# Closed-loop stepper kit for one machine axis

## What and for whom
- Builders of small routers, labellers and feeders lose position when an open-loop axis stalls.
- They need a stepper motor with a built-in encoder, and two identical drives. The second drive is a spare in the cabinet.
- A failed drive must be changed with a screwdriver alone.

## Performance
- Holding torque: 1.85 N m rated, 2 N m peak
- 200 full steps a turn, as machine programs expect
- Position feedback of 0.1 degree or finer
- 2,000 rpm, lightly loaded
- Shaft load: 75 N sideways, 20 mm from the flange, and 15 N along the shaft either way

## What it fits
- Motor: NEMA 23 face with pilot 38.1 x 1.6 mm and four screws on a 47.14 mm square; shaft 8 mm, standing out 21 mm; bolted to a metal frame
- Drive: two M4 screws 112 mm apart
- Supply: 24 to 48 V DC, 200 W, cut by the machine's own stop contactor
- Controller: three inputs at 5 to 24 V, two outputs of 20 mA at 24 V
- Settings from a computer by USB

## Limits
- Motor: at most 110 mm behind the flange face; cables may leave on one side, up to 45 mm from the axis
- Drive with its screw plugs: at most 130 x 100 x 40 mm
- Kit: at most 2 kg
- Indoors, up to 40 °C, IP20
- No fan

## Making
- 20,000 kits a year
- We make motors and their control electronics.
- Our toolroom can take on at most twelve new dies and moulds for this kit.
- Final assembly is by hand. The benches have no optical equipment for aligning the encoder.

**Design reasoning**

## What the shaft and the windings must do

Two hundred full steps with two phases means four steps per rotor tooth, so the rotor has 50 teeth. At a rotor radius of 17.4 mm, 2 N m is a tangential force of 115 N.

The side load acts 28.8 mm ahead of the front bearing's middle, and the bearings are 61 mm apart. The front one carries 75 x 89.8 / 61 = 110 N, the rear one 35 N. Top speed sets the number of turns, and holding sets the heat.

## Main choices

| Question | Chosen | Rejected, and why |
|---|---|---|
| Rotor magnets | Two, each between two 11.5 mm cores | One magnet between two 23 mm cores: the same 592 mm² magnet face would feed 2,520 mm² of core surface, not 1,260, and halve the flux density |
| Half-tooth offset between poles | One sheet, turned over | Two sheet shapes: one more die out of twelve |
| Encoder | Reflective disc | Light through the disc: the sensor straddles the disc, so both must go in together |
| Drive cooling | Transistors screwed to a finned base | Separate heat sink above the board: it needs height, and the heat must still leave the box |
| Drive body | Extrusion with a sheet cover | Cast box: its die must form sixteen thin fins with draft |

## Torque from a 57 mm frame

The stator has eight poles with six teeth each. Poles are 45° apart, which is 6.25 tooth pitches of 7.2°, so neighbouring poles differ by a quarter pitch and form two phases. The stack is 55 mm long, from 110 sheets of 0.5 mm. The rotor has four cores of 23 sheets, 46 mm of steel in all.

Each coil has 21 turns of 0.7 mm wire. A phase is about 11.8 m of wire, or 0.54 ohm. Holding with 3.5 A in both phases makes 2 x 3.5² x 0.54 = 13 W cold, or about 18 W at 110 °C.

With 42 mm of rotor steel and N38SH magnets I would expect 1.9 N m there, 5% short of the 2 N m peak. The 46 mm give up to 1.9 x 46 / 42 = 2.08 N m, still to be tested. They need about 10% more flux, or the same flux only spreads over longer cores; so the magnets are N48SH, some 12% stronger.

The two phases add at right angles, so each gives 2.08 / (1.41 x 3.5) = 0.42 N m/A. The same constant gives 44 V at 1,000 rpm and 88 V at 2,000 rpm. The second exceeds a 48 V bus, so top speed needs phase advance and little load. More turns would raise that voltage further.

## Keeping a 0.075 mm air gap

The bore is honed to 35 mm after varnishing, and the rotor is ground to 34.85 mm on its own journals. Both caps register in the honed bore with 34.97 mm spigots, 0.015 mm of play a side. The bearing seats add 0.005 mm. Under 75 N the shaft bends less than 0.006 mm between its bearings, even if it were only 10 mm thick throughout. That uses a third of the gap, before bearing clearance and runout.

Both bearings are 6000, 10 x 26 x 8 mm; 110 N is small beside their static rating of nearly 2 kN. The rear outer ring lies on a shoulder and takes a push. The front one slides under a 43 N wave washer, so a 15 N pull doesn't move the shaft. A shim of 0.1 to 1 mm takes up the stack's measured height.

The shaft is worst where its 8 mm part ends, 24.6 mm from the load: 1,845 N mm / 50.3 mm³ = 37 MPa in bending. Its 0.2 mm corner and 2 N m of torque bring that to some 100 MPa; 303 bears about 240 MPa in rotating bending. It is stainless 303, because a magnetic shaft would short-circuit the ring magnets.

## An encoder that needs no aligning

The disc has 1,000 lines, so 4,000 counts a turn, or 0.09°. A shoulder on the shaft sets the hub's height, which leaves the sensor a 2 mm gap; it accepts 1 to 2.5 mm. Sideways, board screws, disc pilot and hub bore have 0.1 + 0.02 + 0.01 = 0.13 mm of play, against 0.38 mm allowed. The places of sensor and holes may take the other 0.25 mm; their tolerances have to be added up.

## Heat and wiring in the drive

Eight insulated transistors form two H bridges. They lie under the board, and each is screwed to the base through a 6.6 mm window. They are 4.7 mm thick under a board on 5 mm standoffs. With about 0.05 ohm each and two conducting per phase, holding makes 4 x 3.5² x 0.05 = 2.5 W, plus switching loss. The fins offer about 290 cm² of side area.

A fuse, a suppressor against swapped wires and a braking chopper guard the bus. The controller's inputs and outputs pass through optocouplers.

The motor lead has four cores, the encoder lead six. Both leave through a block on top of the motor. A brass ring crimped on each jacket bears on a forked wall, so a pull never reaches the solder joints.

## Pieces and processes

| Pieces | Material | Process and what it asks |
|---|---|---|
| Front cap, rear cap, encoder cover | Aluminium A380 | Die casting; draft, and 0.4 mm of stock on turned faces |
| Stator and rotor sheets | Electrical steel M400-50A | Stamping; pegs lock the packs, and end sheets have holes |
| Coils | Enamelled copper wire | Wound in place; a free lane in each slot for the needle |
| Shaft | Stainless 303 | Turned, milled, ground |
| Encoder hub | Aluminium 6061-T6 | Turned |
| Insulators, cable block | PA6-GF30 | Injection moulding; draft |
| Cable grip; gasket | NBR | Moulded; die-cut |
| Drive base | Aluminium 6063-T6 | Extruded, sawn, milled; constant section |
| Drive cover | Aluminium 5052-H32 | Progressive die; bend reliefs |
| Boards | FR4 | Etched; drive and encoder boards are also populated |

That is three casting dies, two sheet dies, three moulds, a gasket die, an extrusion die and a cover die: eleven. One insulator serves both ends of the stator. Bearings, magnets, disc, connectors, transistors and screws are bought.

## Assembly and service

1. Wind the stator, solder the ring board, varnish, hone.
2. Bond cores and magnets on the shaft, then grind. Magnetise the bare rotor between two opposed coils, since like poles must meet in its middle; one field through the closed motor would turn both magnets the same way. Then press both bearings on.
3. Lay shim and washer in the front cap. Add stator, rotor and rear cap, and draw them together with four M3 x 70 screws. A jig holds the rotor against the magnets' pull.
4. Fit gasket, encoder board, then hub with disc. Plug in the encoder lead, close the cover, and screw the cable block down.
5. Screw the drive board and its transistors to the base. Slide the cover on from the connector edge.

To change a drive, pull five plugs and take out two M4 screws. The spare must hold the axis's settings beforehand, as they come by USB.

## Check against the brief

- **1.85 N m rated:** to be tested; estimate up to 2.08.
- **2 N m peak:** to be tested; the same estimate leaves a margin of 4% at most.
- **2,000 rpm:** not shown; before a test, the current that phase advance takes against 88 V has to be worked out from the winding's inductance, at 24 V too.
- **200 steps; 0.1° feedback:** met; 0.09°.
- **75 N and 15 N on the shaft:** met for strength and end play; the air gap under 75 N, with the magnets' pull, is to be tested.
- **NEMA 23 face, 8 mm shaft, M4 screws at 112 mm:** met; pilot 38.08 x 1.6 mm, holes on 47.14 mm, shaft out 21 mm. The drive takes only 7 mm screw heads; 8 mm heads would touch the ends of its cover, so the buyer must be asked to use ISO 1207 screws.
- **24 to 48 V, 200 W:** to be tested; the drive is laid out for 5 A at its supply plug, so it can draw the full 200 W only from 40 V up, and 120 W at 24 V. The buyer has yet to say whether 200 W is needed there; fuse and bus must then carry 8.3 A. The stop contactor goes in the wires to that plug.
- **Inputs, outputs, USB:** provided; to be tested.
- **Motor size:** met by the motor itself; 102.4 mm with screw heads, cable block 38.8 mm from the axis. Missed by the leads, which leave rearward: bent at a radius of 24 mm, the thicker one reaches about 126 mm. The cable block must let them out toward the flange, so that they bend flat over the stator, in jackets that bear its heat; the way of the cores inside it has to be worked out anew.
- **Drive size:** met; 118 x 87.6 x 34.5 mm with screw plugs.
- **Mass:** met on an estimate of 1.72 kg.
- **IP20, no fan:** met; vents are 2 mm wide, and the gap over the USB socket is 4.8 mm high; a 12.5 mm ball must stay out.
- **40 °C:** to be tested. I expect 110 to 125 °C in the winding, while the encoder's sensor bears 85 °C. The motor relies on its metal frame, and the drive lowers the current with the load. The sensor's temperature has to be worked out before release; above 85 °C it needs a cooler place.
- **Twelve tools, no optical alignment, screwdriver service:** met with eleven tools and two M4 screws; the encoder's part hangs on the tolerances above.
- **20,000 a year:** tooling suits it; line times are to be tested.

Trade-offs: the shaft has no seal and the drive has open vents, so neither suits wet places. There is no brake, so a lifted load such as a router's spindle drops when the stop contactor opens, or when an alarm or the loss of the release input turns the bridges off. That hazard stays open: the kit's instructions must call for a spring-applied brake on such an axis, which the machine closes in each of these cases, and the buyer hasn't yet agreed to fit one. The model that follows still lacks the new way out for the leads, which holds up its release. The chopper can burn only so much energy a stop, which limits how fast a heavy flywheel can be braked.

design.py (build123d, millimetres) builds the pieces and their assembly, and ends with product, the parts list, where each made piece names the folder of its shop programs. Its other words: bodies: what moves as one, the first standing still; joins: how the copies of a body hold; joints: a tree, each at 0 in the pose drawn; flexible: thin and springy; cables: drawn only; order: each copy with the way it comes from, and how far; show: about six seconds of the product at work; stands: false if it is held, hung or bolted down; mounted: what a wall, door or bench holds; part_of: the larger machine; in_place: wound, tied or threaded where it sits; yearly: how many are made in a year; spec: the ratings, loads, sizes and flows of such a product; drives: what moves each axis; tools: tool points with their payload. Part 1 of 2:

FILE: design.py
import math
from functools import cache

from build123d import *


# ---- Motor: z runs along the shaft, 0 is the flange's face, +y is up
FLANGE = 57.2
FLANGE_T = 5
FLANGE_R = 3
MOUNT_PITCH = 47.14  # NEMA 23
MOUNT_D = 5
MOUNT_SINK_D = 6
PILOT_D = 38.08  # NEMA 23, 38.1 h8
PILOT_H = 1.6
PILOT_RELIEF = 0.2  # its root is turned this far below the face, and is no rounder
MOAT_D = 48  # cast ring round the pilot
MOAT_DEEP = 0.5
DISH_D = 28  # recess in the pilot
DISH_FLOOR_D = 26
DISH_DEEP = 1.2
WELL_D = 22
WELL_Z = -0.6
DIMPLE_D = 3
DIMPLE_PITCH = 14
DIMPLE_DEEP = 1.2
SHAFT_HOLE_D = 9.5
BODY = 56.6
RELIEF_AT = 19.2  # the hollow corners clear the mounting screws
RELIEF_R = 4.4
LOBE_R = 2.2
TIE_AT = (25.6, 16.4)
TIE_HOLE_D = 3.3
TIE_POCKET_W = 6.8
TIE_POCKET_DEEP = 3.2
TIE_L = 70
END_AT = (24.9, 16.1)  # screws of the encoder cover
FRONT_L = 11
STACK_L = 55
REAR_L = 14
MOTOR_L = 100
STOCK = 0.4  # left on cast faces that are machined
DRAFT_OUT = 1.5
DRAFT_IN = 2.5
DRAFT_LONG = 1  # on the rear cap and the encoder cover
ROOM_AF = 51.9  # octagonal room for the coil ends
ROOM_R, CAST_R = 2, 0.6
FRONT_ROOM_DEEP = 7.5
REAR_ROOM_DEEP = 10.5
SPIGOT_D = 34.97  # registers in the stator's bore
SPIGOT_H = 1.8
SPIGOT_RELIEF = 0.3
LEAD_IN, SMALL_LEAD = 0.4, 0.3
NOSE_R = 0.4  # turned inside corners
BEARING_BORE, BEARING_D, BEARING_W = 10, 26, 8  # 6000
BEARING_RING_D, RACE_W, RACE_DEEP = 15.1, 3.6, 0.6
SEAT_D = 26.01  # H7; the rear outer ring lies on its shoulder and takes a push on the shaft, the front one slides
SHOULDER_D = 21
SHOULDER_DEEP = 0.6
FRONT_SEAT_Z = -3.5
SHIM_D, SHIM_BORE, SHIM_T = 25.8, 19, 0.5  # DIN 988; chosen from 0.1 to 1 to suit the stator's measured height
WAVE_OD, WAVE_ID, WAVE_T = 25.6, 21.4, 0.4
WAVE_FREE, WAVE_HIGH = 1.3, 0.8  # 43 N as fitted; a pull of 78 N lays it flat, and it springs back
WAVE_INTO = 0.1  # it stands this far into shim and bearing, which it presses apart
REAR_BODY = 56.8
LEAD_NOTCH_W = 13.6
POST_D, POST_H, POST_PITCH = 6, 6, 39  # carry the encoder board
TIE_TAP_DEEP = 8
END_TAP_DEEP = 7
POST_TAP_DEEP = 6
TAP_RUN = 1.5  # drilled beyond a blind thread
CORE_D = {2.5: 2.05, 3: 2.5}  # tap drills

SHEET_T = 0.5  # electrical steel
SEAM_W, SEAM_DEEP = 1, 0.2  # the notches that line up the stack
BORE_D = 35
AIR_GAP = 0.075  # between the honed bore and the rotor, which is ground on its own journals
PEG_D, PEG_H = 2, 0.25  # half-sheared pegs, by which the dies lock the sheets into packs
ROTOR_PEG_R = 11
POLES = 8
POLE_TEETH = 6
ROTOR_TEETH = 50  # 200 full steps a turn
TOOTH_GAP, TOOTH_ROOT = 1.3, 1  # between two teeth, at their tips and at the bottom
TOOTH_DEEP = 0.8
GAP_OVER = 0.5  # a gap runs on past the tips
POLE_W = 5.6
SHOE_AT = 19.5  # back of the pole shoes
YOKE_AT = 25.5  # inside of the yoke
SLOT_MOUTH = 1.9
SLOT_R, SHOE_R = 0.5, 1.5  # the large corner carries the flux of the outer teeth
LINER_PLAY = 0.1
LINER_T = 1.05  # at its root
LINER_L = 14  # the wire bears on its root, and runs clear of the steel beyond its tip
LINER_DRAFT = 0.5
BRIDGE_T = 1  # over the end of each pole
FENCE_H = 6.4  # walls that keep the coil ends
LUG_W, LUG_H, LUG_PLAY = 3, 0.8, 0.1  # on the outer wall; they place the ring board
WIRE_D = 0.7
WIRE_PITCH = 0.75  # over the enamel
WIRE_R = 1.2  # innermost bend
# Places of the 21 turns, layer by layer and in turn on either side of the pole. A lane of 1.8 stays free for the winding needle of 1.4
OUTWARD, INWARD = (0, 1, 1, 2, 2, 3, 3, 4), (4, 4, 3, 3, 2, 2, 1, 1)
LAYERS = (OUTWARD, INWARD[1:], OUTWARD, INWARD, OUTWARD, INWARD[:3])
RING_AF, RING_BORE, RING_T = 50.2, 37.4, 1  # ring board
RING_TAB_W, RING_TAB_TO = 13, 27.45
RING_PAD_PITCH, RING_PAD_Y = 3, 25.8
COIL_HOLE_D, LEAD_HOLE_D = 1, 1.3
COIL_TAIL = 1  # through the ring board

SHAFT_D = 8  # h6
SHAFT_OUT = 21
FLAT_L, FLAT_DEEP = 15, 0.5
SHAFT_CHAMFER = 0.5
JOURNAL_D = 10.01  # m5
JOURNAL_OVER = 0.2  # stands out beyond each bearing
CORE_SEAT_D = 12
CORE_FLAT = 5.3  # from the axis; keys the rotor laminations
CORE_PLAY = 0.02  # bond line
COLLAR_D, COLLAR_L = 14, 2  # between the cores and the rear bearing
ROTOR_GAP_Z = 0.4  # from the cores to the rear cap's spigot
NECK_D = 8.5  # its shoulder places the encoder hub
STUB_D, STUB_FLAT_L = 5.98, 5  # carries the encoder hub
CORE_SHEETS = 23  # in each of four cores
MAGNET_D, MAGNET_BORE, MAGNET_T = 30, 12.1, 2
HUB_D, HUB_BORE, HUB_L = 13, 6, 4.5
HUB_FLANGE_D, HUB_FLANGE_T = 22, 1
HUB_PILOT_D, HUB_PILOT_H = 9.96, 0.6
DISC_D, DISC_BORE, DISC_T, DISC_LINES = 41, 10, 0.3, 1000
SENSOR_LPI, SENSOR_H, SENSOR_GAP = 212, 1.6, 2  # AEDR-8300-1W2, which bears a gap of 1 to 2.5 and 0.38 sideways
READER_AF, READER_BORE = 48, 11  # encoder board
READER_HOLE_D, READER_PIN_D = 2.7, 0.8
READER_PLUG_AT = (5, 16.5)
READER_WAYS, READER_PITCH, READER_PLUG_L, READER_PLUG_Z = 6, 2, 8.25, 2.4  # JST PH
BOARD_T = 1.6
GASKET_T, GASKET_SET = 1, 0.8  # free and squeezed
GASKET_AF, GASKET_CORNERS = 48.4, 54.6  # inside, and outside across the corners, where the screws pass it by
LAND_GAP = 0.4  # from the gasket to the lands that the cover is screwed down on
END_WALL = 2.2
END_EDGE_R = 0.6
END_SCREW_L = 25
END_NOTCH_W, END_NOTCH_DEEP, END_NOTCH_R = 15.2, 6.4, 2  # open to the rim, so the cover goes on and off over the plugged lead
END_PIN_D, END_PIN_TIP_D, END_PIN_H = 2.2, 1.6, 1.5  # two cast pins place the cover clear of the plug
END_PIN_HOLE_D, END_PIN_DEEP = 2.5, 2  # in the rear cap
SEAT_Y = 27.8  # machined top of rear cap and encoder cover
BLOCK_W, BLOCK_L, BLOCK_H, BLOCK_Z = 31, 28, 11, -85  # cable block
BLOCK_WALL, BLOCK_FOOT, HOOD_W = 1.6, 2.4, 18.8
BLOCK_SCREWS = (24.4, 20)
BLOCK_HOLE_D = 2.9
FLANK_L = 14
FLAP_W, FLAP_GAP = 18, 0.2  # closes the lead notch up to the stator
GRIP_W, GRIP_H, GRIP_L, GRIP_LIP, GRIP_LIP_L, GRIP_R = 14, 8.6, 5, 0.6, 2.6, 2  # rubber cable grip
GRIP_SQUEEZE, GRIP_PINCH = 0.3, 0.4  # by the block, and on each jacket
GRIP_BACK, GRIP_SLIT = 2, 0.4  # the finished leads are laid in through slits
ANCHOR_T, ANCHOR_PLAY = 1.4, 0.1  # forked wall behind the grip
CRIMP_L, CRIMP_WALL = 2.5, 0.5  # a ring on each jacket bears on that wall when the lead is pulled
MOTOR_CABLE_D, MOTOR_CABLE_X, MOTOR_CORE_D = 6, -3.1, 1.7
ENCODER_CABLE_D, ENCODER_CABLE_X, ENCODER_CORE_D = 4.6, 3.9, 0.8

STACK_TOP = -FRONT_L
STACK_END = STACK_TOP - STACK_L
STACK_MID = STACK_TOP - STACK_L / 2
REAR_Z = STACK_END - REAR_L
STATOR_SHEETS = round(STACK_L / SHEET_T)
ROTOR_D = BORE_D - 2 * AIR_GAP
TOOTH_ANGLE = 360 / ROTOR_TEETH
CORE_L = CORE_SHEETS * SHEET_T
ROTOR_END = STACK_END + SPIGOT_H + ROTOR_GAP_Z
FRONT_BEARING_Z = FRONT_SEAT_Z - SHIM_T - WAVE_HIGH - BEARING_W
REAR_SEAT_Z = ROTOR_END - COLLAR_L - BEARING_W
READER_Z = REAR_Z - POST_H
TRACK_R = DISC_LINES / SENSOR_LPI * IN / (2 * math.pi)
DISC_Z = READER_Z - BOARD_T - SENSOR_H - SENSOR_GAP
HUB_SEAT_Z = DISC_Z - DISC_T + HUB_PILOT_H
SHAFT_END = DISC_Z - DISC_T - HUB_FLANGE_T - HUB_L
RING_Z = STACK_END - FENCE_H - RING_T
END_Z = REAR_Z - GASKET_SET
GRIP_Z = BLOCK_Z - BLOCK_L / 2 + GRIP_BACK
CRIMP_Z = GRIP_Z + GRIP_LIP_L + ANCHOR_PLAY + ANCHOR_T
JACKETS = ((MOTOR_CABLE_X, MOTOR_CABLE_D), (ENCODER_CABLE_X, ENCODER_CABLE_D))
TIE_HOLES = [(TIE_AT[0], TIE_AT[1]), (-TIE_AT[1], TIE_AT[0]), (-TIE_AT[0], -TIE_AT[1]), (TIE_AT[1], -TIE_AT[0])]
STATOR_PEGS = [(x, -y) for x, y in TIE_HOLES]
END_HOLES = [(END_AT[0], -END_AT[1]), (END_AT[1], END_AT[0]), (-END_AT[0], END_AT[1]), (-END_AT[1], -END_AT[0])]
END_PINS = TIE_HOLES[::2]
POSTS = [(side * POST_PITCH / 2, 0) for side in (-1, 1)]
BLOCK_HOLES = [(a * BLOCK_SCREWS[0] / 2, BLOCK_Z + b * BLOCK_SCREWS[1] / 2) for b in (1, -1) for a in (-1, 1)]
LEAD_PADS = [((1.5 - k) * RING_PAD_PITCH, RING_PAD_Y) for k in range(4)]
# Shaft steps from the tip to the rear: diameter, from z, to z
SHAFT_SHOULDERS = (SHAFT_OUT, FRONT_BEARING_Z + BEARING_W + JOURNAL_OVER, FRONT_BEARING_Z, ROTOR_END, ROTOR_END - COLLAR_L, REAR_SEAT_Z - JOURNAL_OVER, HUB_SEAT_Z, SHAFT_END)
SHAFT_STEPS = list(zip((SHAFT_D, JOURNAL_D, CORE_SEAT_D, COLLAR_D, JOURNAL_D, NECK_D, STUB_D), SHAFT_SHOULDERS, SHAFT_SHOULDERS[1:]))

# ---- Drive: x runs along it toward the supply end, y from the foot to the connectors, z from the fin tips to the cover
DRIVE_L, DRIVE_W, DRIVE_H = 118, 75.5, 33.5
FOOT_T = 3
FOOT_R = 1.5
FINS, FIN_T, FIN_H, FIN_R = 16, 1.1, 7.6, 0.5
PLATE_T = 3.5
FIX_PITCH = 112
FIX_D, FIX_SINK_D = 3.4, 4.4
FIX_GAPS = (5, 10)  # the mounting holes fall between fins
FOOT_SLOT_W, FOOT_SLOT_Z = 4.5, 22.2
FOOT_HOLE_PITCH, FOOT_HOLE_Z = 106, 28
NOTCH_L, NOTCH_DEEP = 36.6, 1.6
TAB_TAP_DEEP = 5
COVER_L, COVER_TOP, COVER_T = 104, 33, 0.91
BEND_R = COVER_T
COVER_GAP = 0.3
CORNER_RELIEF = 0.2
TONGUE_L = 36
TAB_W, TAB_RELIEF, TAB_HOLE_D = 15, 1, 3.2
VENT_W, VENT_L, VENT_Z, VENT_PITCH = 2, 14, 21.7, 3.9
VENTS, VENT_Y = 15, 11
TOP_VENTS, TOP_VENT_Y = 5, 49.4
USB_WINDOW = (12, 26.6, 18.4, 29.4)  # y0, y1, z0, z1
SWITCH_WINDOW = (46.8, 20.3)  # it goes on to this y, with its sill at this z
PORT_Z = 17.3  # sill of the connector window
PORT_STEPS = ((-38.7, 26.2), (3.1, None), (18.2, 29.6), (22.1, None), (26.3, 29.6), (43.9, PORT_Z))  # x, height; None runs through the bend
LATCH_NOTCH_Y = 72
WINDOW_R = 0.4
LAMP_X, LAMP_D, LAMP_HOLE_D, LAMP_OUT = -41.5, 3, 3.5, 2.2
LAMP_HEIGHTS = (3.1, 8.4)  # green and red, over the board
SEAL_D, SEAL_T, SEAL_H = 15, 0.1, 6.3
SPACER_AF, SPACER_L, SPACER_STUD, SPACER_DEEP = 5.5, 5, 6, 3.5  # hexagon standoff M3
BOARD_L, BOARD_Y0, BOARD_Y1, BOARD_R = 101, 4, 74, 1
BOARD_HOLE_D, ACCESS_D = 3.2, 6.6
BOARD_POSTS = ((-31, 1), (35, 1), (-46, 11), (0, 12), (46.5, 13))  # x, gap between fins
BRIDGE_X = (-18, -1.8, 9.1, 25.3)  # four half bridges
CLAMP_GAPS = (1, 10)  # each transistor is screwed down by its own hole
FET_W, FET_T, FET_TAB_T, FET_HOLE_D, FET_PITCH = 10.2, 4.7, 2.7, 3.2, 2.54  # TO-220 full pack, whose tab is moulded over
FET_TAB_END, FET_BODY, FET_LEGS = 3.3, (3.4, 12.6), 15.8  # from its hole
PIN_TAIL = 3.2  # below the board's top
SIGNAL_PITCH, SIGNAL_Y = 3.81, 71.5  # Phoenix MC 1,5
INPUT_X, INPUT_WAYS, OUTPUT_X, OUTPUT_WAYS = -26.1, 6, -5.4, 4
SIGNAL_HEADER = dict(pitch=SIGNAL_PITCH, side=2.6, back=1.2, front=8, high=7.25, floor=0.9, pin=0.8)
SIGNAL_PLUG = dict(side=2, long=8.1, low=-1, high=9.8, ridge=4.4, slope=1.4, entry=(2.9, 3.8), entry_z=1.6, screw_y=2.8, screw_d=2.7)
SUPPLY_X, SUPPLY_Y, SUPPLY_WAYS = 37.4, 67.2, 2  # Phoenix MSTB 2,5
SUPPLY_HEADER = dict(pitch=5.08, side=3.5, back=2, front=10, high=8.6, floor=1.2, pin=1)
SUPPLY_PLUG = dict(side=2.9, long=9, low=1.8, high=16.8, ridge=9.6, slope=0.5, entry=(3.4, 4.2), entry_z=6.2, screw_y=3.7, screw_d=3.8,
                   funnel=0.6, panel=0.3)
TERMINAL_SUNK, TERMINAL_L, TERMINAL_RIM = 0.3, 3, 0.3  # the rim keeps the screws in
CONTACT_GRIP = 0.04
ENCODER_X, ENCODER_Y, ENCODER_PITCH = 10.2, 65, 2  # Molex MicroClasp 55959, two rows of five
ENCODER_SOCKET = (13.4, 11.1, 12)  # wide, long, high
ENCODER_FRONT, ENCODER_PIN_Z = 12.6, 6.9
ENCODER_DEEP, ENCODER_GATE, ENCODER_CATCH = 7, 1.5, 2.5  # from its mouth: the floor, the gate for the latch, the face that the latch catches behind
ENCODER_GROOVES = 7.2  # apart, on its top
PHASE_X, PHASE_Y, PHASE_PITCH, PHASE_ROW = 24.2, 63.3, 4.2, 5.5  # Molex Mini-Fit Jr 5569
PHASE_SOCKET = (9.8, 12.8, 10.2)
PHASE_FRONT, PHASE_CELL, PHASE_LATCH_W = 13.9, 3.8, 3.4
PHASE_PEG_Y, PHASE_PEG_D = 7.3, 3  # its snap peg takes the plugging force
MOTOR_PLUG_Z, ENCODER_PLUG_Z = 4.8, 3  # middles of the plugs over the floor
PORT_X = -50.75  # fronts of the tuning port and the switch levers
USB_Y, USB_SHELL, USB_LIFT = 19, (14, 13.1, 5.7), 1.2  # USB type A
USB_PINS, USB_LUGS = (3.5, 1, -1, -3.5), (10.3, 6.4)  # VBUS, D-, D+, ground
SWITCH_Y, SWITCH_WAYS, SWITCH_PITCH, SWITCH_ROWS = 36.9, 8, 2.54, 7.62
SWITCH_BODY = (9.8, 21.8, 9.6)
LEVER_L, LEVER_W, LEVER_T, LEVER_Z = 0.4, 1.5, 1.8, 6.6
BULK_D, BULK_L, BULK_LEGS = 12.5, 20, 5
BULK_X, BULK_Y, BULK_APART = 44.2, 32.5, 5  # the leads of the two capacitors face each other

PLATE_Z = FIN_H + PLATE_T
FIN_PITCH = (DRIVE_W - FOOT_T) / FINS
GAP_Y = [FOOT_T + k * FIN_PITCH + (FIN_PITCH - FIN_T) / 2 for k in range(FINS)]
TAB_Y = (GAP_Y[FIX_GAPS[0]] + GAP_Y[FIX_GAPS[1]]) / 2
TAB_HOLES = [(side * FIX_PITCH / 2, TAB_Y) for side in (-1, 1)]
FIX_HOLES = [(side * FIX_PITCH / 2, GAP_Y[k]) for side in (-1, 1) for k in FIX_GAPS]
BOARD_HOLES = [(x, GAP_Y[k]) for x, k in BOARD_POSTS]
CLAMP_Y = [GAP_Y[k] for k in CLAMP_GAPS]
CLAMP_HOLES = [(x, y) for y in CLAMP_Y for x in BRIDGE_X]
BOARD_Z = PLATE_Z + SPACER_L
BOARD_TOP = BOARD_Z + BOARD_T
BEND_OUT = BEND_R + COVER_T
LAMP_Y = DRIVE_W - COVER_T - COVER_GAP

# ---- Where the three units stand
UPRIGHT_AT = (41.3, 2.4)
MOTOR_AT = (117.9, -0.4)
MOTOR_LEAD = ((115, 184, 0), (150, 219, -90), (186, 144, -180))  # x, y and heading on the floor; the plug lies at the last
ENCODER_LEAD = ((123, 180, 0), (147, 204, -90), (171, 140, -180))
STRIPPED = 18  # of each jacket, behind its plug

BOTTOM = (Align.CENTER, Align.CENTER, Align.MIN)
TOP = (Align.CENTER, Align.CENTER, Align.MAX)


def turned(point, angle):
    """A point of the plane turned about the origin; a corner radius after it is kept."""
    c, s = math.cos(math.radians(angle)), math.sin(math.radians(angle))
    return (point[0] * c - point[1] * s, point[0] * s + point[1] * c, *point[2:])


def bent(points, radii):
    """Lines and arcs through the points; the first and the last are ends."""
    points, edges = [Vector(p) for p in points], []
    here = points[0]
    for before, corner, after, radius in zip(points, points[1:], points[2:], radii):
        a, b = (before - corner).normalized(), (after - corner).normalized()
        half = math.radians(a.get_angle(b)) / 2
        start = corner + a * (radius / math.tan(half))
        if (start - here).length > 1e-6:
            edges.append(Edge.make_line(here, start))
        here = corner + b * (radius / math.tan(half))
        if radius:
            edges.append(Edge.make_three_point_arc(start, corner + (a + b).normalized() * (radius / math.sin(half) - radius), here))
    return edges + ([Edge.make_line(here, points[-1])] if (points[-1] - here).length > 1e-6 else [])


def outline(corners):
    """A face from corners (x, y) or (x, y, radius)."""
    points = [Vector(c[0], c[1]) for c in corners]
    radii = [c[2] if len(c) > 2 else 0 for c in corners]
    edges = bent([points[-1], *points, points[0]], radii)
    a, b = edges[-1] @ 0, edges[0] @ 1
    face = Face(Wire(edges[1:-1] + ([Edge.make_line(a, b)] if (a - b).length > 1e-6 else [])))
    return face if face.normal_at().Z > 0 else -face


def octagon(across, radius=0):
    return [turned((across / 2, across / 2 * math.tan(math.pi / 8), radius), 45 * k) for k in range(8)]


def rectangle(x0, x1, y0, y1, radius=0):
    return [(x0, y0, radius), (x1, y0, radius), (x1, y1, radius), (x0, y1, radius)]


def lean(height, draft):
    return abs(height) * math.tan(math.radians(draft))


def block(x0, x1, y0, y1, z0, z1):
    return Solid.make_box(x1 - x0, y1 - y0, z1 - z0, Plane((x0, y0, z0)))


def drafted(face, z0, z1, draft):
    """The face, laid at z0 and drawn to z1, narrowing on its way."""
    with BuildPart(mode=Mode.PRIVATE) as prism:
        with BuildSketch(Plane.XY.offset(z0)):
            add(face)
        extrude(amount=z1 - z0, taper=draft)
    return prism.part


def spun(corners):
    """The solid of a section of (radius, z) corners about the z axis."""
    return Solid.revolve(Plane.XZ * outline(corners), 360, Axis.Z)


def tapped(size, deep):
    """A blind tapped hole from z = 0 downward, with the drill's point."""
    core = CORE_D[size] / 2
    return spun([(0, 0), (size / 2, 0), (size / 2, -deep), (core, -deep), (core, -deep - TAP_RUN), (0, -deep - TAP_RUN - 0.6 * core)])


# ---- Motor: housing

def body_corners(size=BODY):
    half = size / 2
    return [turned(c, 90 * k) for k in range(4) for c in ((half, RELIEF_AT, LOBE_R), (RELIEF_AT, RELIEF_AT, RELIEF_R), (RELIEF_AT, half, LOBE_R))]


def boss_section(face_z, floor_z, seat_z, way):
    """The cast bearing boss of a cap; way is +1 where it points to +z."""
    tip = face_z + way * (SPIGOT_H + STOCK)
    outer, inner = SPIGOT_D / 2 + STOCK, SEAT_D / 2 - STOCK
    foot, sunk = outer + lean(tip - floor_z, DRAFT_IN), floor_z - way * CAST_R
    boss = [(0, sunk), (foot + 2 * CAST_R, sunk), (foot + 2 * CAST_R, floor_z), (foot, floor_z, CAST_R), (outer, tip), (0, tip)]
    floor = seat_z + way * STOCK
    pocket = [(0, tip), (inner, tip), (inner - lean(tip - floor, DRAFT_IN), floor, CAST_R), (0, floor)]
    return boss, pocket


def room(rim, floor, draft=DRAFT_IN):
    """The octagonal hollow of a casting, with a round edge at its floor."""
    with BuildPart(mode=Mode.PRIVATE) as hollow:
        add(drafted(outline(octagon(ROOM_AF, ROOM_R)), rim, floor, draft))
        fillet(hollow.edges().group_by(Axis.Z)[-1 if floor > rim else 0], CAST_R)
    return hollow.part


def register_cuts(face_z, seat_z, way):
    """What the lathe takes from the inside of a cap: the rim's face, the spigot, the bearing seat and the shaft's hole."""
    spigot, seat, tip, air = SPIGOT_D / 2, SEAT_D / 2, face_z + way * SPIGOT_H, face_z + way * 5
    foot, shoulder, through = face_z - way * SPIGOT_RELIEF, seat_z - way * SHOULDER_DEEP, seat_z - way * 8
    return [(0, air), (FLANGE, air), (FLANGE, face_z), (spigot + 6, face_z), (spigot + 3, foot), (spigot, foot, NOSE_R), (spigot, tip - way * SMALL_LEAD), (spigot - SMALL_LEAD, tip),
            (seat + LEAD_IN, tip), (seat, tip - way * LEAD_IN), (seat, seat_z, 0.2), (SHOULDER_D / 2, seat_z), (SHOULDER_D / 2, shoulder), (SHAFT_HOLE_D / 2, shoulder), (SHAFT_HOLE_D / 2, through), (0, through)]


@cache
def front_cap_casting():
    rim, floor = STACK_TOP - STOCK, STACK_TOP + FRONT_ROOM_DEEP
    boss, pocket = boss_section(STACK_TOP, floor, FRONT_SEAT_Z, -1)
    pilot, slope = PILOT_D / 2 + STOCK, lean(PILOT_H + MOAT_DEEP, 2 * DRAFT_IN)
    with BuildPart() as cap:
        add(drafted(outline(rectangle(-FLANGE / 2, FLANGE / 2, -FLANGE / 2, FLANGE / 2, FLANGE_R)), -FLANGE_T, STOCK, DRAFT_OUT))
        add(drafted(outline(body_corners(BODY + 2 * lean(FRONT_L - FLANGE_T, DRAFT_OUT))), -FLANGE_T, rim, DRAFT_OUT))
        add(room(rim, floor), mode=Mode.SUBTRACT)
        add(spun(boss))
        add(spun(pocket), mode=Mode.SUBTRACT)
        # Moat, pilot and the stepped recess round the shaft
        add(spun([(0, 1), (MOAT_D / 2 + 0.2, 1), (MOAT_D / 2 - 0.1, -MOAT_DEEP), (0, -MOAT_DEEP)]), mode=Mode.SUBTRACT)
        add(spun([(0, -1), (pilot + slope, -1), (pilot + slope, -MOAT_DEEP), (pilot, PILOT_H), (0, PILOT_H)]))
        add(spun([(0, PILOT_H), (DISH_D / 2, PILOT_H), (DISH_FLOOR_D / 2, PILOT_H - DISH_DEEP), (WELL_D / 2, PILOT_H - DISH_DEEP), (WELL_D / 2 - 0.3, WELL_Z), (0, WELL_Z)]), mode=Mode.SUBTRACT)
        with Locations((0, 0, WELL_Z)), GridLocations(DIMPLE_PITCH, 0, 2, 1):
            Cone(DIMPLE_D / 2 - 0.2, DIMPLE_D / 2, DIMPLE_DEEP, align=TOP, mode=Mode.SUBTRACT)
        # Open pockets for the heads of the tie screws
        x, y, half = *TIE_AT, TIE_POCKET_W / 2
        pocket = drafted(outline([(x - half, y - half, half), (FLANGE, y - half), (FLANGE, y + half), (x - half, y + half, half)]), -TIE_POCKET_DEEP, 1, -2 * DRAFT_IN)
        with PolarLocations(0, 4):
            add(pocket, mode=Mode.SUBTRACT)
    return cap.part


def make_front_cap():
    pilot = PILOT_D / 2
    with BuildPart() as cap:
        add(front_cap_casting())
        add(spun(register_cuts(STACK_TOP, FRONT_SEAT_Z, -1)), mode=Mode.SUBTRACT)
        # The pilot's root lies in the moat, so a plate with a sharp bore seats on the flange
        add(spun([(pilot - LEAD_IN - 1, PILOT_H + 1), (pilot, PILOT_H - LEAD_IN), (pilot, -PILOT_RELIEF, PILOT_RELIEF), (pilot + 2, -PILOT_RELIEF), (pilot + 2, 0),
                  (FLANGE, 0), (FLANGE, PILOT_H + 1)]), mode=Mode.SUBTRACT)
        with GridLocations(MOUNT_PITCH, MOUNT_PITCH, 2, 2):
            CounterSinkHole(MOUNT_D / 2, MOUNT_SINK_D / 2, FLANGE_T, 90)
        with Locations(*TIE_HOLES):
            Hole(TIE_HOLE_D / 2)
    return cap.part


@cache
def rear_cap_casting():
    rim, floor = STACK_END + STOCK, STACK_END - REAR_ROOM_DEEP
    boss, pocket = boss_section(STACK_END, floor, REAR_SEAT_Z, 1)
    with BuildPart() as cap:
        add(drafted(outline(body_corners(REAR_BODY)), REAR_Z, rim, DRAFT_LONG))
        add(room(rim, floor), mode=Mode.SUBTRACT)
        add(spun(boss))
        add(spun(pocket), mode=Mode.SUBTRACT)
        add(drafted(outline(rectangle(-LEAD_NOTCH_W / 2, LEAD_NOTCH_W / 2, SHOE_AT + 3, BODY, 1)), floor, rim + 1, -DRAFT_IN), mode=Mode.SUBTRACT)
        with Locations(*[(x, y, REAR_Z) for x, y in POSTS]):
            Cone(POST_D / 2, POST_D / 2 + lean(POST_H, DRAFT_IN), POST_H, align=TOP)
    return cap.part


def block_seat(holes):
    """The machined top that the cable block is screwed to, as the solids that it takes away."""
    return [block(-BODY, BODY, SEAT_Y, BODY, -MOTOR_L - 1, STACK_END + 1), *[Solid.make_cylinder(1.25, 7, Plane((x, SEAT_Y, z), z_dir=(0, -1, 0))) for x, z in holes]]


def make_rear_cap():
    with BuildPart() as cap:
        add(rear_cap_casting())
        add(spun(register_cuts(STACK_END, REAR_SEAT_Z, 1)), mode=Mode.SUBTRACT)
        add(block_seat(BLOCK_HOLES[:2]), mode=Mode.SUBTRACT)
        with Locations(*[(x, y, STACK_END) for x, y in TIE_HOLES]):
            add(tapped(3, TIE_TAP_DEEP), mode=Mode.SUBTRACT)
        with Locations(*[Location((x, y, REAR_Z), (180, 0, 0)) for x, y in END_HOLES]):
            add(tapped(3, END_TAP_DEEP), mode=Mode.SUBTRACT)
        with Locations(*[Location((x, y, READER_Z), (180, 0, 0)) for x, y in POSTS]):
            add(tapped(2.5, POST_TAP_DEEP), mode=Mode.SUBTRACT)
        with Locations(*[(x, y, REAR_Z) for x, y in END_PINS]):
            r = END_PIN_HOLE_D / 2
            add(spun([(0, 0), (r, 0), (r, END_PIN_DEEP), (0, END_PIN_DEEP + 0.6 * r)]), mode=Mode.SUBTRACT)
    return cap.part


@cache
def encoder_cover_casting():
    with BuildPart() as cover:
        add(drafted(outline(body_corners(REAR_BODY)), END_Z, -MOTOR_L, DRAFT_LONG))
        fillet(cover.edges().group_by(Axis.Z)[0], END_EDGE_R)
        add(room(END_Z, END_WALL - MOTOR_L, DRAFT_OUT), mode=Mode.SUBTRACT)
        # Four lands take the screws' force and set the gasket's squeeze
        with BuildSketch(Plane.XY.offset(END_Z)):
            add(outline(body_corners(REAR_BODY)))
            Rectangle(GASKET_CORNERS + 2 * LAND_GAP, GASKET_CORNERS + 2 * LAND_GAP, rotation=45, mode=Mode.SUBTRACT)
        extrude(amount=GASKET_SET)
        with Locations(*[(x, y, REAR_Z) for x, y in END_PINS]):
            Cone(END_PIN_D / 2, END_PIN_TIP_D / 2, END_PIN_H, align=BOTTOM)
    return cover.part


def make_encoder_cover():
    with BuildPart() as cover:
        add(encoder_cover_casting())
        add(block_seat(BLOCK_HOLES[2:]), mode=Mode.SUBTRACT)
        with Locations(*END_HOLES):
            Hole(TIE_HOLE_D / 2, MOTOR_L)
        with BuildSketch(Plane.XZ.offset(-SEAT_Y)):
            with Locations((READER_PLUG_AT[0], END_Z)):
                RectangleRounded(END_NOTCH_W, 2 * END_NOTCH_DEEP, END_NOTCH_R)
        extrude(amount=4, mode=Mode.SUBTRACT)
    return cover.part


def gasket_corners():
    """Flush with the cable block's seat, and inside the cover's screws."""
    half = GASKET_CORNERS / math.sqrt(2) - SEAT_Y
    return [turned((SEAT_Y, y, ROOM_R), 90 * k) for k in range(4) for y in (-half, half)]


def make_gasket():  # keeps dust from the disc; the motor is not watertight
    with BuildPart() as gasket:
        with BuildSketch():
            add(outline(gasket_corners()))
            add(outline(octagon(GASKET_AF, ROOM_R)), mode=Mode.SUBTRACT)
        extrude(amount=GASKET_T)
    return gasket.part


@cache
def cable_block_skin():
    """x across the motor, y toward its rear, z up from the seat."""
    w, l, hood = BLOCK_W / 2, BLOCK_L / 2, HOOD_W / 2
    with BuildPart() as skin:
        add(drafted(outline(rectangle(-w, w, -l, l, 2)), 0, BLOCK_FOOT, DRAFT_LONG))
        add(drafted(outline(rectangle(-hood, hood, -l + 0.2, l - 0.2, 2)), 0, BLOCK_H, DRAFT_LONG))
        add(drafted(outline(rectangle(-FLAP_W / 2, FLAP_W / 2, BLOCK_Z - STACK_END + FLAP_GAP, 1 - l, 0.5)), 0, BLOCK_WALL, DRAFT_LONG))
        with BuildSketch(Plane.XY.offset(BLOCK_FOOT)):
            Rectangle(BLOCK_W - 0.4, FLANK_L)
        with BuildSketch(Plane.XY.offset(BLOCK_H)):
            Rectangle(HOOD_W, FLANK_L - 0.4)
        loft(ruled=True)
    return skin.part


def make_cable_block():
    l, hood, wall = BLOCK_L / 2, HOOD_W / 2, BLOCK_WALL
    with BuildPart() as cap:
        add(cable_block_skin())
        add(drafted(outline(rectangle(wall - hood, hood - wall, wall - l, l - wall - 0.2, 0.6)), 0, BLOCK_H - wall, DRAFT_LONG), mode=Mode.SUBTRACT)
        with BuildSketch():
            Rectangle(BLOCK_W - 2 * wall - 0.6, FLANK_L - 2 * wall)
        with BuildSketch(Plane.XY.offset(BLOCK_FOOT)):
            Rectangle(BLOCK_W - 2 * wall - 1.2, FLANK_L - 2 * wall - 0.1)
        with BuildSketch(Plane.XY.offset(BLOCK_H - wall)):
            Rectangle(HOOD_W - wall, FLANK_L - 2 * wall - 0.4)
        loft(ruled=True, mode=Mode.SUBTRACT)
        with BuildSketch(Plane.XZ.offset(-l - 1)):
            add(outline(grip_corners(GRIP_W, GRIP_H - GRIP_SQUEEZE)))
        extrude(amount=wall + 2, mode=Mode.SUBTRACT)
        # A forked wall keeps the grip in, and takes a pull on either lead from its crimp ring
        with BuildPart(mode=Mode.PRIVATE) as anchor:
            add(drafted(outline(rectangle(wall / 2 - hood, hood - wall / 2, BLOCK_Z - CRIMP_Z, BLOCK_Z - CRIMP_Z + ANCHOR_T)), BLOCK_H - wall, 1, DRAFT_LONG))
            with BuildSketch(Plane.XZ):
                for x, d in JACKETS:
                    r, side = d / 2 + ANCHOR_PLAY, lean(GRIP_H / 2, DRAFT_LONG)
                    add(outline([(x - r - side, 0), (x + r + side, 0), (x + r, GRIP_H / 2 + r, d / 2), (x - r, GRIP_H / 2 + r, d / 2)]))
            extrude(amount=-l, mode=Mode.SUBTRACT)
        add(anchor.part)
        with GridLocations(*BLOCK_SCREWS, 2, 2):
            Hole(BLOCK_HOLE_D / 2)
    return cap.part


def grip_corners(wide, high):
    side = lean(high, DRAFT_LONG)
    return [(-wide / 2 - side, 0), (wide / 2 + side, 0), (wide / 2, high, GRIP_R), (-wide / 2, high, GRIP_R)]


def make_cable_grip():
    """z along the cables; the lip below z = 0 lies behind the block's wall."""
    with BuildPart() as grip:
        add(drafted(outline(grip_corners(GRIP_W, GRIP_H)), 0, GRIP_L - GRIP_LIP_L, DRAFT_LONG))
        add(drafted(outline(grip_corners(GRIP_W + 2 * GRIP_LIP, BLOCK_H - BLOCK_WALL + GRIP_SQUEEZE)), 0, -GRIP_LIP_L, DRAFT_LONG))
        for x, d in JACKETS:
            with Locations((-x, GRIP_H / 2)):
                Hole((d - GRIP_PINCH) / 2)
            add(block(-x - GRIP_SLIT / 2, -x + GRIP_SLIT / 2, 0, GRIP_H / 2, -GRIP_L, GRIP_L), mode=Mode.SUBTRACT)
    return grip.part


def make_crimp_ring(d):
    return make_ring(d + 2 * CRIMP_WALL, d, CRIMP_L)


# ---- Motor: stator

def slot_corners(inset=0, mouth=False):
    """A winding slot about +x, moved in from the steel; with its mouth it opens into the bore."""
    half, r = 180 / POLES, max(SLOT_R - inset, 0.2)
    shoe, yoke, side = SHOE_AT + inset, YOKE_AT - inset, POLE_W / 2 + inset
    lower = [turned(c, -half) for c in ((shoe, side, SHOE_R - inset), (yoke, side, r))]
    if mouth:
        neck = (shoe + SLOT_MOUTH / 2 * math.sin(math.radians(half))) / math.cos(math.radians(half)) - SLOT_MOUTH * math.tan(math.radians(half))
        lower = [(BORE_D / 2 - 1, -SLOT_MOUTH / 2), (neck, -SLOT_MOUTH / 2, 0.3), *lower]
    upper = [(x, -y, *rest) for x, y, *rest in reversed(lower)]
    tip = [] if mouth else [(shoe / math.cos(math.radians(half)), 0)]
    return [*tip, *lower, (yoke / math.cos(math.radians(half)), 0, r), *upper]


def gap_corners(tip, way):
    """The gap between two teeth, about +x; it goes into the steel the given way."""
    side = [(tip - way * GAP_OVER, (TOOTH_GAP + (TOOTH_GAP - TOOTH_ROOT) * GAP_OVER / TOOTH_DEEP) / 2), (tip + way * TOOTH_DEEP, TOOTH_ROOT / 2)]
    return side + [(x, -y) for x, y in reversed(side)]


SLOT_ANGLES = [(k + 0.5) * 360 / POLES for k in range(POLES)]
STATOR_GAP_ANGLES = [k * 360 / POLES + (j - (POLE_TEETH - 2) / 2) * TOOTH_ANGLE for k in range(POLES) for j in range(POLE_TEETH - 1)]
STATOR_GAP, ROTOR_GAP = gap_corners(BORE_D / 2, 1), gap_corners(ROTOR_D / 2, -1)
# The teeth stand a quarter pitch off the flat, so a lamination turned over is half a pitch off its neighbour
ROTOR_GAP_ANGLES = [90 + (k + 0.25) * TOOTH_ANGLE for k in range(ROTOR_TEETH)]
ROTOR_PEGS = [turned((0, ROTOR_PEG_R), 120 * k) for k in range(3)]
LUG_ANGLES = (0, 180, 270)  # the ring board's tab has the fourth side


def stator_corners():
    """The body's outline, with a notch in the middle of each side."""
    notch = ((BODY / 2, -SEAM_W / 2), (BODY / 2 - SEAM_DEEP, 0), (BODY / 2, SEAM_W / 2))
    return [turned(c, 90 * k) for k in range(4) for c in (*notch, *body_corners()[:3])]


def interlock(blank, places, end):
    """Each sheet's pegs sit in the pits of the next; the end sheet of a pack has holes for them, and both faces of the pack are flat."""
    with BuildPart() as sheet:
        add(blank)
        with Locations(*places):
            Cylinder(PEG_D / 2, SHEET_T if end else PEG_H, align=BOTTOM, mode=Mode.SUBTRACT)
        if not end:
            with Locations(*[(x, y, SHEET_T) for x, y in places]):
                Cylinder(PEG_D / 2, PEG_H, align=BOTTOM)
    return sheet.part


def make_stator_lamination():
    return interlock(stator_sheet(), STATOR_PEGS, end=False)


def make_stator_end_lamination():
    return interlock(stator_sheet(), STATOR_PEGS, end=True)


@cache
def stator_sheet():
    with BuildPart() as sheet:
        with BuildSketch():
            add(outline(stator_corners()))
            Circle(BORE_D / 2, mode=Mode.SUBTRACT)
            with Locations(*[Rot(Z=a) for a in SLOT_ANGLES]):
                add(outline(slot_corners(mouth=True)), mode=Mode.SUBTRACT)
            with Locations(*[Rot(Z=a) for a in STATOR_GAP_ANGLES]):
                add(outline(STATOR_GAP), mode=Mode.SUBTRACT)
            with Locations(*TIE_HOLES):
                Circle(TIE_HOLE_D / 2, mode=Mode.SUBTRACT)
        extrude(amount=SHEET_T)
    return sheet.part


def make_insulator():
    """z = 0 lies on the end of the stack; eight liners reach down into the slots."""
    thin, inner = lean(LINER_L, LINER_DRAFT), LINER_PLAY + LINER_T
    shoe, yoke, side = SHOE_AT + LINER_PLAY, YOKE_AT - LINER_PLAY, POLE_W / 2 + inner
    mouth = SLOT_MOUTH / 2 + 0.2
    with BuildPart(mode=Mode.PRIVATE) as liner:
        for root, tip, mode in ((LINER_PLAY, LINER_PLAY + thin, Mode.ADD), (inner, inner - thin, Mode.SUBTRACT)):
            with BuildSketch():
                add(outline(slot_corners(root)))
            with BuildSketch(Plane.XY.offset(-LINER_L)):
                add(outline(slot_corners(tip)))
            loft(ruled=True, mode=mode)
    with BuildPart() as insulator:
        add(drafted(outline(octagon(2 * yoke, ROOM_R)), 0, FENCE_H, LINER_DRAFT))
        add(drafted(outline(octagon(2 * (yoke - LINER_T))), 0, FENCE_H, -LINER_DRAFT), mode=Mode.SUBTRACT)
        with BuildPart() as fence:
            add(drafted(outline(octagon(2 * (shoe + LINER_T))), 0, FENCE_H, LINER_DRAFT))
            add(drafted(outline(octagon(2 * shoe)), 0, FENCE_H, -LINER_DRAFT), mode=Mode.SUBTRACT)
        with BuildPart(mode=Mode.PRIVATE) as bridge:
            with BuildSketch(Plane.YZ.offset(shoe + LINER_T / 2)):
                add(outline([(-side, 0), (side, 0), (side, BRIDGE_T, WIRE_R - WIRE_D / 2), (-side, BRIDGE_T, WIRE_R - WIRE_D / 2)]))
            extrude(amount=yoke - shoe - LINER_T)
        with PolarLocations(0, POLES):
            add(bridge.part)
        with Locations(*[Rot(Z=a) for a in SLOT_ANGLES]):
            add(liner.part)
        top = lean(FENCE_H, LINER_DRAFT)
        lug = drafted(outline(rectangle(yoke - LINER_T + top, yoke - top, -LUG_W / 2, LUG_W / 2)), FENCE_H, FENCE_H + LUG_H, DRAFT_IN)
        with Locations(*[Rot(Z=a) for a in LUG_ANGLES]):
            add(lug)
        # The winding needle passes through these slits
        with BuildPart(mode=Mode.PRIVATE) as slit:
            with BuildSketch(Plane.YZ.offset(BORE_D / 2)):
                right = [(mouth + thin, -LINER_L), (mouth, 0), (mouth + top, FENCE_H)]
                add(outline(right + [(-y, z) for y, z in reversed(right)]))
            extrude(amount=(SHOE_AT + YOKE_AT - BORE_D) / 2 + 1)
        with Locations(*[Rot(Z=a) for a in SLOT_ANGLES]):
            add(slit.part, mode=Mode.SUBTRACT)
    return insulator.part


def coil_path():
    """Corners, bend radii and the x of each straight run of the wire round the pole on +x, about the middle of the stack; both ends go on to the ring board."""
    first = (SHOE_AT + YOKE_AT) / 2 - 2 * WIRE_PITCH
    side, end = POLE_W / 2 + LINER_PLAY + LINER_T + WIRE_D / 2, STACK_L / 2 + BRIDGE_T + WIRE_D / 2
    tail = RING_Z - COIL_TAIL - STACK_MID
    legs = [(first + place * WIRE_PITCH, k * WIRE_PITCH) for k, layer in enumerate(LAYERS) for place in layer]
    points, radii, runs = [(first, side, tail)], [], [first]
    # Across an end the wire steps to its next place in the first bend, in the tight first layer in both; it rises to its next layer in the second
    for k, ((x, out), (to, up)) in enumerate(zip(legs, legs[1:])):
        way = (-1) ** k
        points += [(x, way * (side + out), way * (end + out)), (to, -way * (side + up), way * (end + out))]
        radii += [WIRE_R + out] * 2
        runs += [to if out else (x + to) / 2, to]
    return [*points, (*points[-1][:2], tail)], radii, runs


def make_coil():
    points, radii, runs = coil_path()
    here, edges = Vector(points[0]), []
    for k, radius in enumerate(radii):
        before, corner, after = (Vector(0, y, z) for _, y, z in points[k:k + 3])
        come, go = (corner - before).normalized() * radius, (after - corner).normalized() * radius
        start, end = corner - come + (runs[k], 0, 0), corner + go + (runs[k + 1], 0, 0)
        helix = [start + come * math.sin(t * math.pi / 2) + go * (1 - math.cos(t * math.pi / 2)) + (t * (end.X - start.X), 0, 0) for t in (j / 6 for j in range(7))]
        bend = Edge.make_tangent_arc(start, come, end) if runs[k] == runs[k + 1] else Edge.make_spline(helix, [come, go])
        edges += [Edge.make_line(here, start), bend]
        here = end
    path = Wire([*edges, Edge.make_line(here, points[-1])])
    with BuildPart() as coil:
        with BuildSketch(Plane(path @ 0, z_dir=path % 0)):
            Circle(WIRE_D / 2)
        sweep(path=path)
    return coil.part


def coil_holes():
    """Start and finish of each coil in the ring board."""
    points = coil_path()[0]
    return [[turned(p[:2], k * 360 / POLES) for p in (points[0], points[-1])] for k in range(POLES)]


def ring_corners():
    edge, floor, lug, tab = RING_AF / 2, YOKE_AT - LINER_T - 3 * LUG_PLAY, LUG_W / 2 + LUG_PLAY, RING_TAB_W / 2
    notch = [(edge, -lug), (floor, -lug, 0.5), (floor, lug, 0.5), (edge, lug)]
    tongue = [(edge, -tab), (RING_TAB_TO, -tab), (RING_TAB_TO, tab), (edge, tab)]
    return [turned(c, a) for a in range(0, 360, 90) for c in (*(notch if a in LUG_ANGLES else tongue), *octagon(RING_AF)[:2])]


def make_ring_board():
    with BuildPart() as board:
        with BuildSketch():
            add(outline(ring_corners()))
            Circle(RING_BORE / 2, mode=Mode.SUBTRACT)
            with Locations(*[p for pair in coil_holes() for p in pair]):
                Circle(COIL_HOLE_D / 2, mode=Mode.SUBTRACT)
            with Locations(*LEAD_PADS):
                Circle(LEAD_HOLE_D / 2, mode=Mode.SUBTRACT)
        extrude(amount=RING_T)
    return board.part


# ---- Motor: rotor and encoder

# Flats, all facing -y: distance from the axis, from z, to z
SHAFT_FLATS = [(SHAFT_D / 2 - FLAT_DEEP, SHAFT_OUT - FLAT_L, SHAFT_OUT), (CORE_FLAT, ROTOR_END, FRONT_BEARING_Z), (HUB_BORE / 2 - FLAT_DEEP, SHAFT_END, SHAFT_END + STUB_FLAT_L)]


def shaft_section():
    """Radius and z from the tip to the rear end. Every step has a lead-in; the corner that the first core lies in is ground square."""
    points = []
    for d, z0, z1 in SHAFT_STEPS:
        r, c = d / 2, SHAFT_CHAMFER if d == SHAFT_D else SMALL_LEAD
        points += [(r - c, z0), (r, z0 - c)] if z0 >= ROTOR_END else [(r, z0, 0.2)]
        points += [(r, z1 + c), (r - c, z1)] if z1 < ROTOR_END else [(r, z1, 0 if d == CORE_SEAT_D else 0.2)]
    return points


def make_shaft():
    with BuildPart() as shaft:
        add(spun([(0, SHAFT_OUT), *shaft_section(), (0, SHAFT_END)]))
        for at, z0, z1 in SHAFT_FLATS:
            add(block(-CORE_SEAT_D, CORE_SEAT_D, -CORE_SEAT_D, -at, z0, z1), mode=Mode.SUBTRACT)
    return shaft.part


def make_rotor_lamination():
    return interlock(rotor_sheet(), ROTOR_PEGS, end=False)


def make_rotor_end_lamination():  # its holes show which way round a core lies
    return interlock(rotor_sheet(), ROTOR_PEGS, end=True)


@cache
def rotor_sheet():
    with BuildPart() as sheet:
        with BuildSketch():
            Circle(ROTOR_D / 2)
            with Locations(*[Rot(Z=a) for a in ROTOR_GAP_ANGLES]):
                add(outline(ROTOR_GAP), mode=Mode.SUBTRACT)
            with BuildSketch(mode=Mode.SUBTRACT):
                Circle((CORE_SEAT_D + CORE_PLAY) / 2)
                split(bisect_by=Plane.XZ.offset(CORE_FLAT + CORE_PLAY / 2), keep=Keep.BOTTOM)
        extrude(amount=SHEET_T)
    return sheet.part


def make_ring(outer, bore, long, edge=0):
    with BuildPart() as ring:
        with BuildSketch():
            Circle(outer / 2)
            Circle(bore / 2, mode=Mode.SUBTRACT)
        extrude(amount=long)
        if edge:
            chamfer(ring.edges().filter_by(GeomType.CIRCLE), edge)
    return ring.part


def make_magnet():
    return make_ring(MAGNET_D, MAGNET_BORE, MAGNET_T, 0.2)


def make_shim():
    return make_ring(SHIM_D, SHIM_BORE, SHIM_T)


def ball_track(play=0):
    """The room that the balls sweep, as far as it lies in the inner ring's groove."""
    r, middle, half = BEARING_RING_D / 2, BEARING_W / 2, RACE_W / 2 - play
    return spun([(r + 1, middle - half), (r, middle - half), (r - RACE_DEEP + play, middle - half + RACE_DEEP), (r - RACE_DEEP + play, middle + half - RACE_DEEP), (r, middle + half), (r + 1, middle + half)])


def make_bearing_inner():
    with BuildPart() as ring:
        add(make_ring(BEARING_RING_D, BEARING_BORE, BEARING_W, SMALL_LEAD))
        add(ball_track(), mode=Mode.SUBTRACT)
    return ring.part


def make_bearing_outer():  # with its balls and shields
    with BuildPart() as ring:
        add(make_ring(BEARING_D, BEARING_RING_D + 0.6, BEARING_W, SMALL_LEAD))
        add(ball_track(0.03))
    return ring.part


def make_wave_washer():
    wave, turns = (WAVE_HIGH - WAVE_T) / 2 + WAVE_INTO, [math.radians(10 * k) for k in range(36)]
    rims = [Edge.make_spline([(d / 2 * math.cos(a), d / 2 * math.sin(a), wave + wave * math.cos(3 * a)) for a in turns], periodic=True) for d in (WAVE_ID, WAVE_OD)]
    with BuildPart() as washer:
        extrude(Face.make_surface_from_curves(*rims), amount=WAVE_T, dir=(0, 0, 1))
    return washer.part


def make_encoder_hub():
    bore, face, c = HUB_BORE / 2, HUB_L + HUB_FLANGE_T, SMALL_LEAD
    with BuildPart() as hub:
        add(spun([(bore + c, 0), (HUB_D / 2 - c, 0), (HUB_D / 2, c), (HUB_D / 2, HUB_L, 0.2), (HUB_FLANGE_D / 2, HUB_L), (HUB_FLANGE_D / 2, face),
                  (HUB_PILOT_D / 2, face, 0.2), (HUB_PILOT_D / 2, face + HUB_PILOT_H - c), (HUB_PILOT_D / 2 - c, face + HUB_PILOT_H),
                  (bore + c, face + HUB_PILOT_H), (bore, face + HUB_PILOT_H - c), (bore, c)]))
        with BuildSketch(Plane.XZ):
            with Locations((0, HUB_L / 2)):
                Circle(1.5)
        extrude(amount=HUB_D, mode=Mode.SUBTRACT)
    return hub.part


def make_code_disc():
    return make_ring(DISC_D, DISC_BORE, DISC_T, 0.12)


def reader_pins():
    """The header's pins as the encoder board has them; the board lies turned over, with its sensor toward the disc."""
    return [(-READER_PLUG_AT[0] - x, READER_PLUG_AT[1]) for x in row(READER_WAYS, READER_PITCH)]

def make_encoder_board():
    with BuildPart() as board:
        with BuildSketch():
            add(outline(octagon(READER_AF)))
            for places, d in (([(0, 0)], READER_BORE), (POSTS, READER_HOLE_D), (reader_pins(), READER_PIN_D)):
                with Locations(*places):
                    Circle(d / 2, mode=Mode.SUBTRACT)
        extrude(amount=BOARD_T)
    return board.part


def make_reader_header():  # JST S6B-PH-K, mouth to +y
    with BuildPart() as header:
        add(block(-6.95, 6.95, -1.35, 6.25, 0, 2 * READER_PLUG_Z))
        add(block(-6.45, 6.45, 1.4, 6.25, 0.5, 4.3), mode=Mode.SUBTRACT)
        add(tails([(x, 0) for x in row(READER_WAYS, READER_PITCH)], 0.5))
    return header.part


def make_reader_plug():  # JST PHR-6; fingers take it by its flange
    with BuildPart() as plug:
        add(block(-6.45 - CONTACT_GRIP / 2, 6.45 + CONTACT_GRIP / 2, 1.4, READER_PLUG_L, 0.5, 4.3))
        add(block(-6.9, 6.9, READER_PLUG_L - 0.8, READER_PLUG_L, 0.2, 4.7))
        with BuildSketch(Plane.XZ.offset(-READER_PLUG_L)):
            with Locations((0, READER_PLUG_Z)), GridLocations(READER_PITCH, 0, READER_WAYS, 1):
                Rectangle(1.4, 1.8)
        extrude(amount=1, mode=Mode.SUBTRACT)
    return plug.part


def make_motor_plug():  # Molex Mini-Fit Jr 5557, four ways, nose to +y
    wide = 2 * MOTOR_PLUG_Z
    with BuildPart() as plug:
        add(block(-wide / 2, wide / 2, 0, 10, 0, wide))
        with BuildSketch(Plane.XZ.offset(-10)):
            with Locations((0, wide / 2)):
                add(phase_cells(PHASE_CELL - 0.2, -1))
                with GridLocations(PHASE_PITCH, PHASE_PITCH, 2, 2):
                    Rectangle(1.6, 1.6, mode=Mode.SUBTRACT)
        extrude(amount=-9.6)
        # Rocking latch; lifted off the socket's ramp, its tapered nose stays 0.6 under the drive's cover
        with BuildSketch(Plane.YZ):
            with Locations((0, wide)):
                Polygon((3, 2.4), (7.5, 1.6), (7.5, 0), (9.5, 0), (9.5, 1.6), (14.2, 1.6), (14.2, 0.5), (16, 1.4), (16, 1.8), (14.2, 2.5), (3, 3.6), align=None)
        extrude(amount=PHASE_LATCH_W / 2, both=True)
    return plug.part


def make_encoder_plug():  # Molex MicroClasp 51353, two rows of five, nose to +y; it goes in with its latch toward the board
    top, long = 2 * ENCODER_PLUG_Z, 10
    barb = long - ENCODER_DEEP + ENCODER_CATCH + 0.1
    with BuildPart() as plug:
        add(block(-5.4, 5.4, 0, long, 0, top))
        add([block(x - 0.5, x + 0.5, long - ENCODER_DEEP, long, top, top + 1.8) for x in (-4.3, 4.3)])
        # The latch springs from the nose; its barb catches 0.45 deep, and a thumb presses it free outside the socket
        with BuildSketch(Plane.YZ):
            with Locations((0, top)):
                Polygon((long, 0), (long, 1.4), (long - 0.4, 1.8), (barb + 1.2, 1.8), (barb, 2.35), (barb, 1.8), (4.2, 1.8), (2.6, 3.4), (0, 3.4),
                        (0, 2.8), (2.4, 2.8), (3.9, 1.3), (long - 1, 1.3), (long - 1, 0), align=None)
        extrude(amount=2.6, both=True)
        with BuildSketch(Plane.XZ.offset(-long)):
            with Locations((0, ENCODER_PLUG_Z)), GridLocations(ENCODER_PITCH, ENCODER_PITCH, 5, 2):
                Rectangle(0.9, 0.9)
        extrude(amount=5, mode=Mode.SUBTRACT)
    return plug.part


# ---- Drive: base, cover and power stage

def base_corners():
    """The extruded section, as y and z."""
    corners = [(0, 0, FIN_R), (FOOT_T, 0, FIN_R)]
    for y in GAP_Y:
        gap = (FIN_PITCH - FIN_T) / 2
        corners += [(y - gap, FIN_H, FIN_R), (y + gap, FIN_H, FIN_R), (y + gap, 0, FIN_R), (y + gap + FIN_T, 0, FIN_R)]
    return corners + [(DRIVE_W, PLATE_Z), (FOOT_T, PLATE_Z, 0.2), (FOOT_T, DRIVE_H), (0, DRIVE_H, FIN_R)]


def make_base():
    with BuildPart() as base:
        with BuildSketch(Plane.YZ):
            add(outline(base_corners()))
        extrude(amount=DRIVE_L / 2, both=True)
        # The foot: open slots, holes for a rail clip, the notch for the cover's tongue, round corners
        with BuildSketch(Plane.XZ):
            for side in (-1, 1):
                with Locations((side * (FIX_PITCH / 2 + 5), FOOT_SLOT_Z)):
                    SlotCenterToCenter(10, FOOT_SLOT_W)
                with Locations((side * FOOT_HOLE_PITCH / 2, FOOT_HOLE_Z)):
                    Circle(1.5)
                end = side * DRIVE_L / 2
                add(outline([(end, DRIVE_H, FOOT_R), (end, DRIVE_H - 3), (end + side, DRIVE_H - 3), (end + side, DRIVE_H + 1), (end - 3 * side, DRIVE_H + 1), (end - 3 * side, DRIVE_H)]))
            with Locations((0, DRIVE_H)):
                Rectangle(NOTCH_L, 2 * NOTCH_DEEP)
        extrude(amount=-FOOT_T, mode=Mode.SUBTRACT)
        with Locations(*[(x, y, PLATE_Z) for x, y in FIX_HOLES]):
            CounterSinkHole(FIX_D / 2, FIX_SINK_D / 2, PLATE_T + FIN_R, 90)
        with Locations(*[(x, y, PLATE_Z) for x, y in BOARD_HOLES + CLAMP_HOLES]):
            Hole(1.5, PLATE_T + FIN_R)
        with Locations(*[(x, y, PLATE_Z) for x, y in TAB_HOLES]):
            add(tapped(3, TAB_TAP_DEEP), mode=Mode.SUBTRACT)
    return base.part


def port_corners(through):
    """The connector window, as x and z; the parts that run through the bend end at the given height."""
    corners, last = [], PORT_Z
    for x, high in PORT_STEPS:
        high = high or through
        corners += [(x, last, WINDOW_R), (x, high, WINDOW_R)]
        last = high
    return corners


def end_window_corners():
    """The window for the tuning port and the switch, as y and z."""
    (a, b, low, top), (c, sill) = USB_WINDOW, SWITCH_WINDOW
    return [(y, z, WINDOW_R) for y, z in ((a, low), (b, low), (b, sill), (c, sill), (c, top), (a, top))]
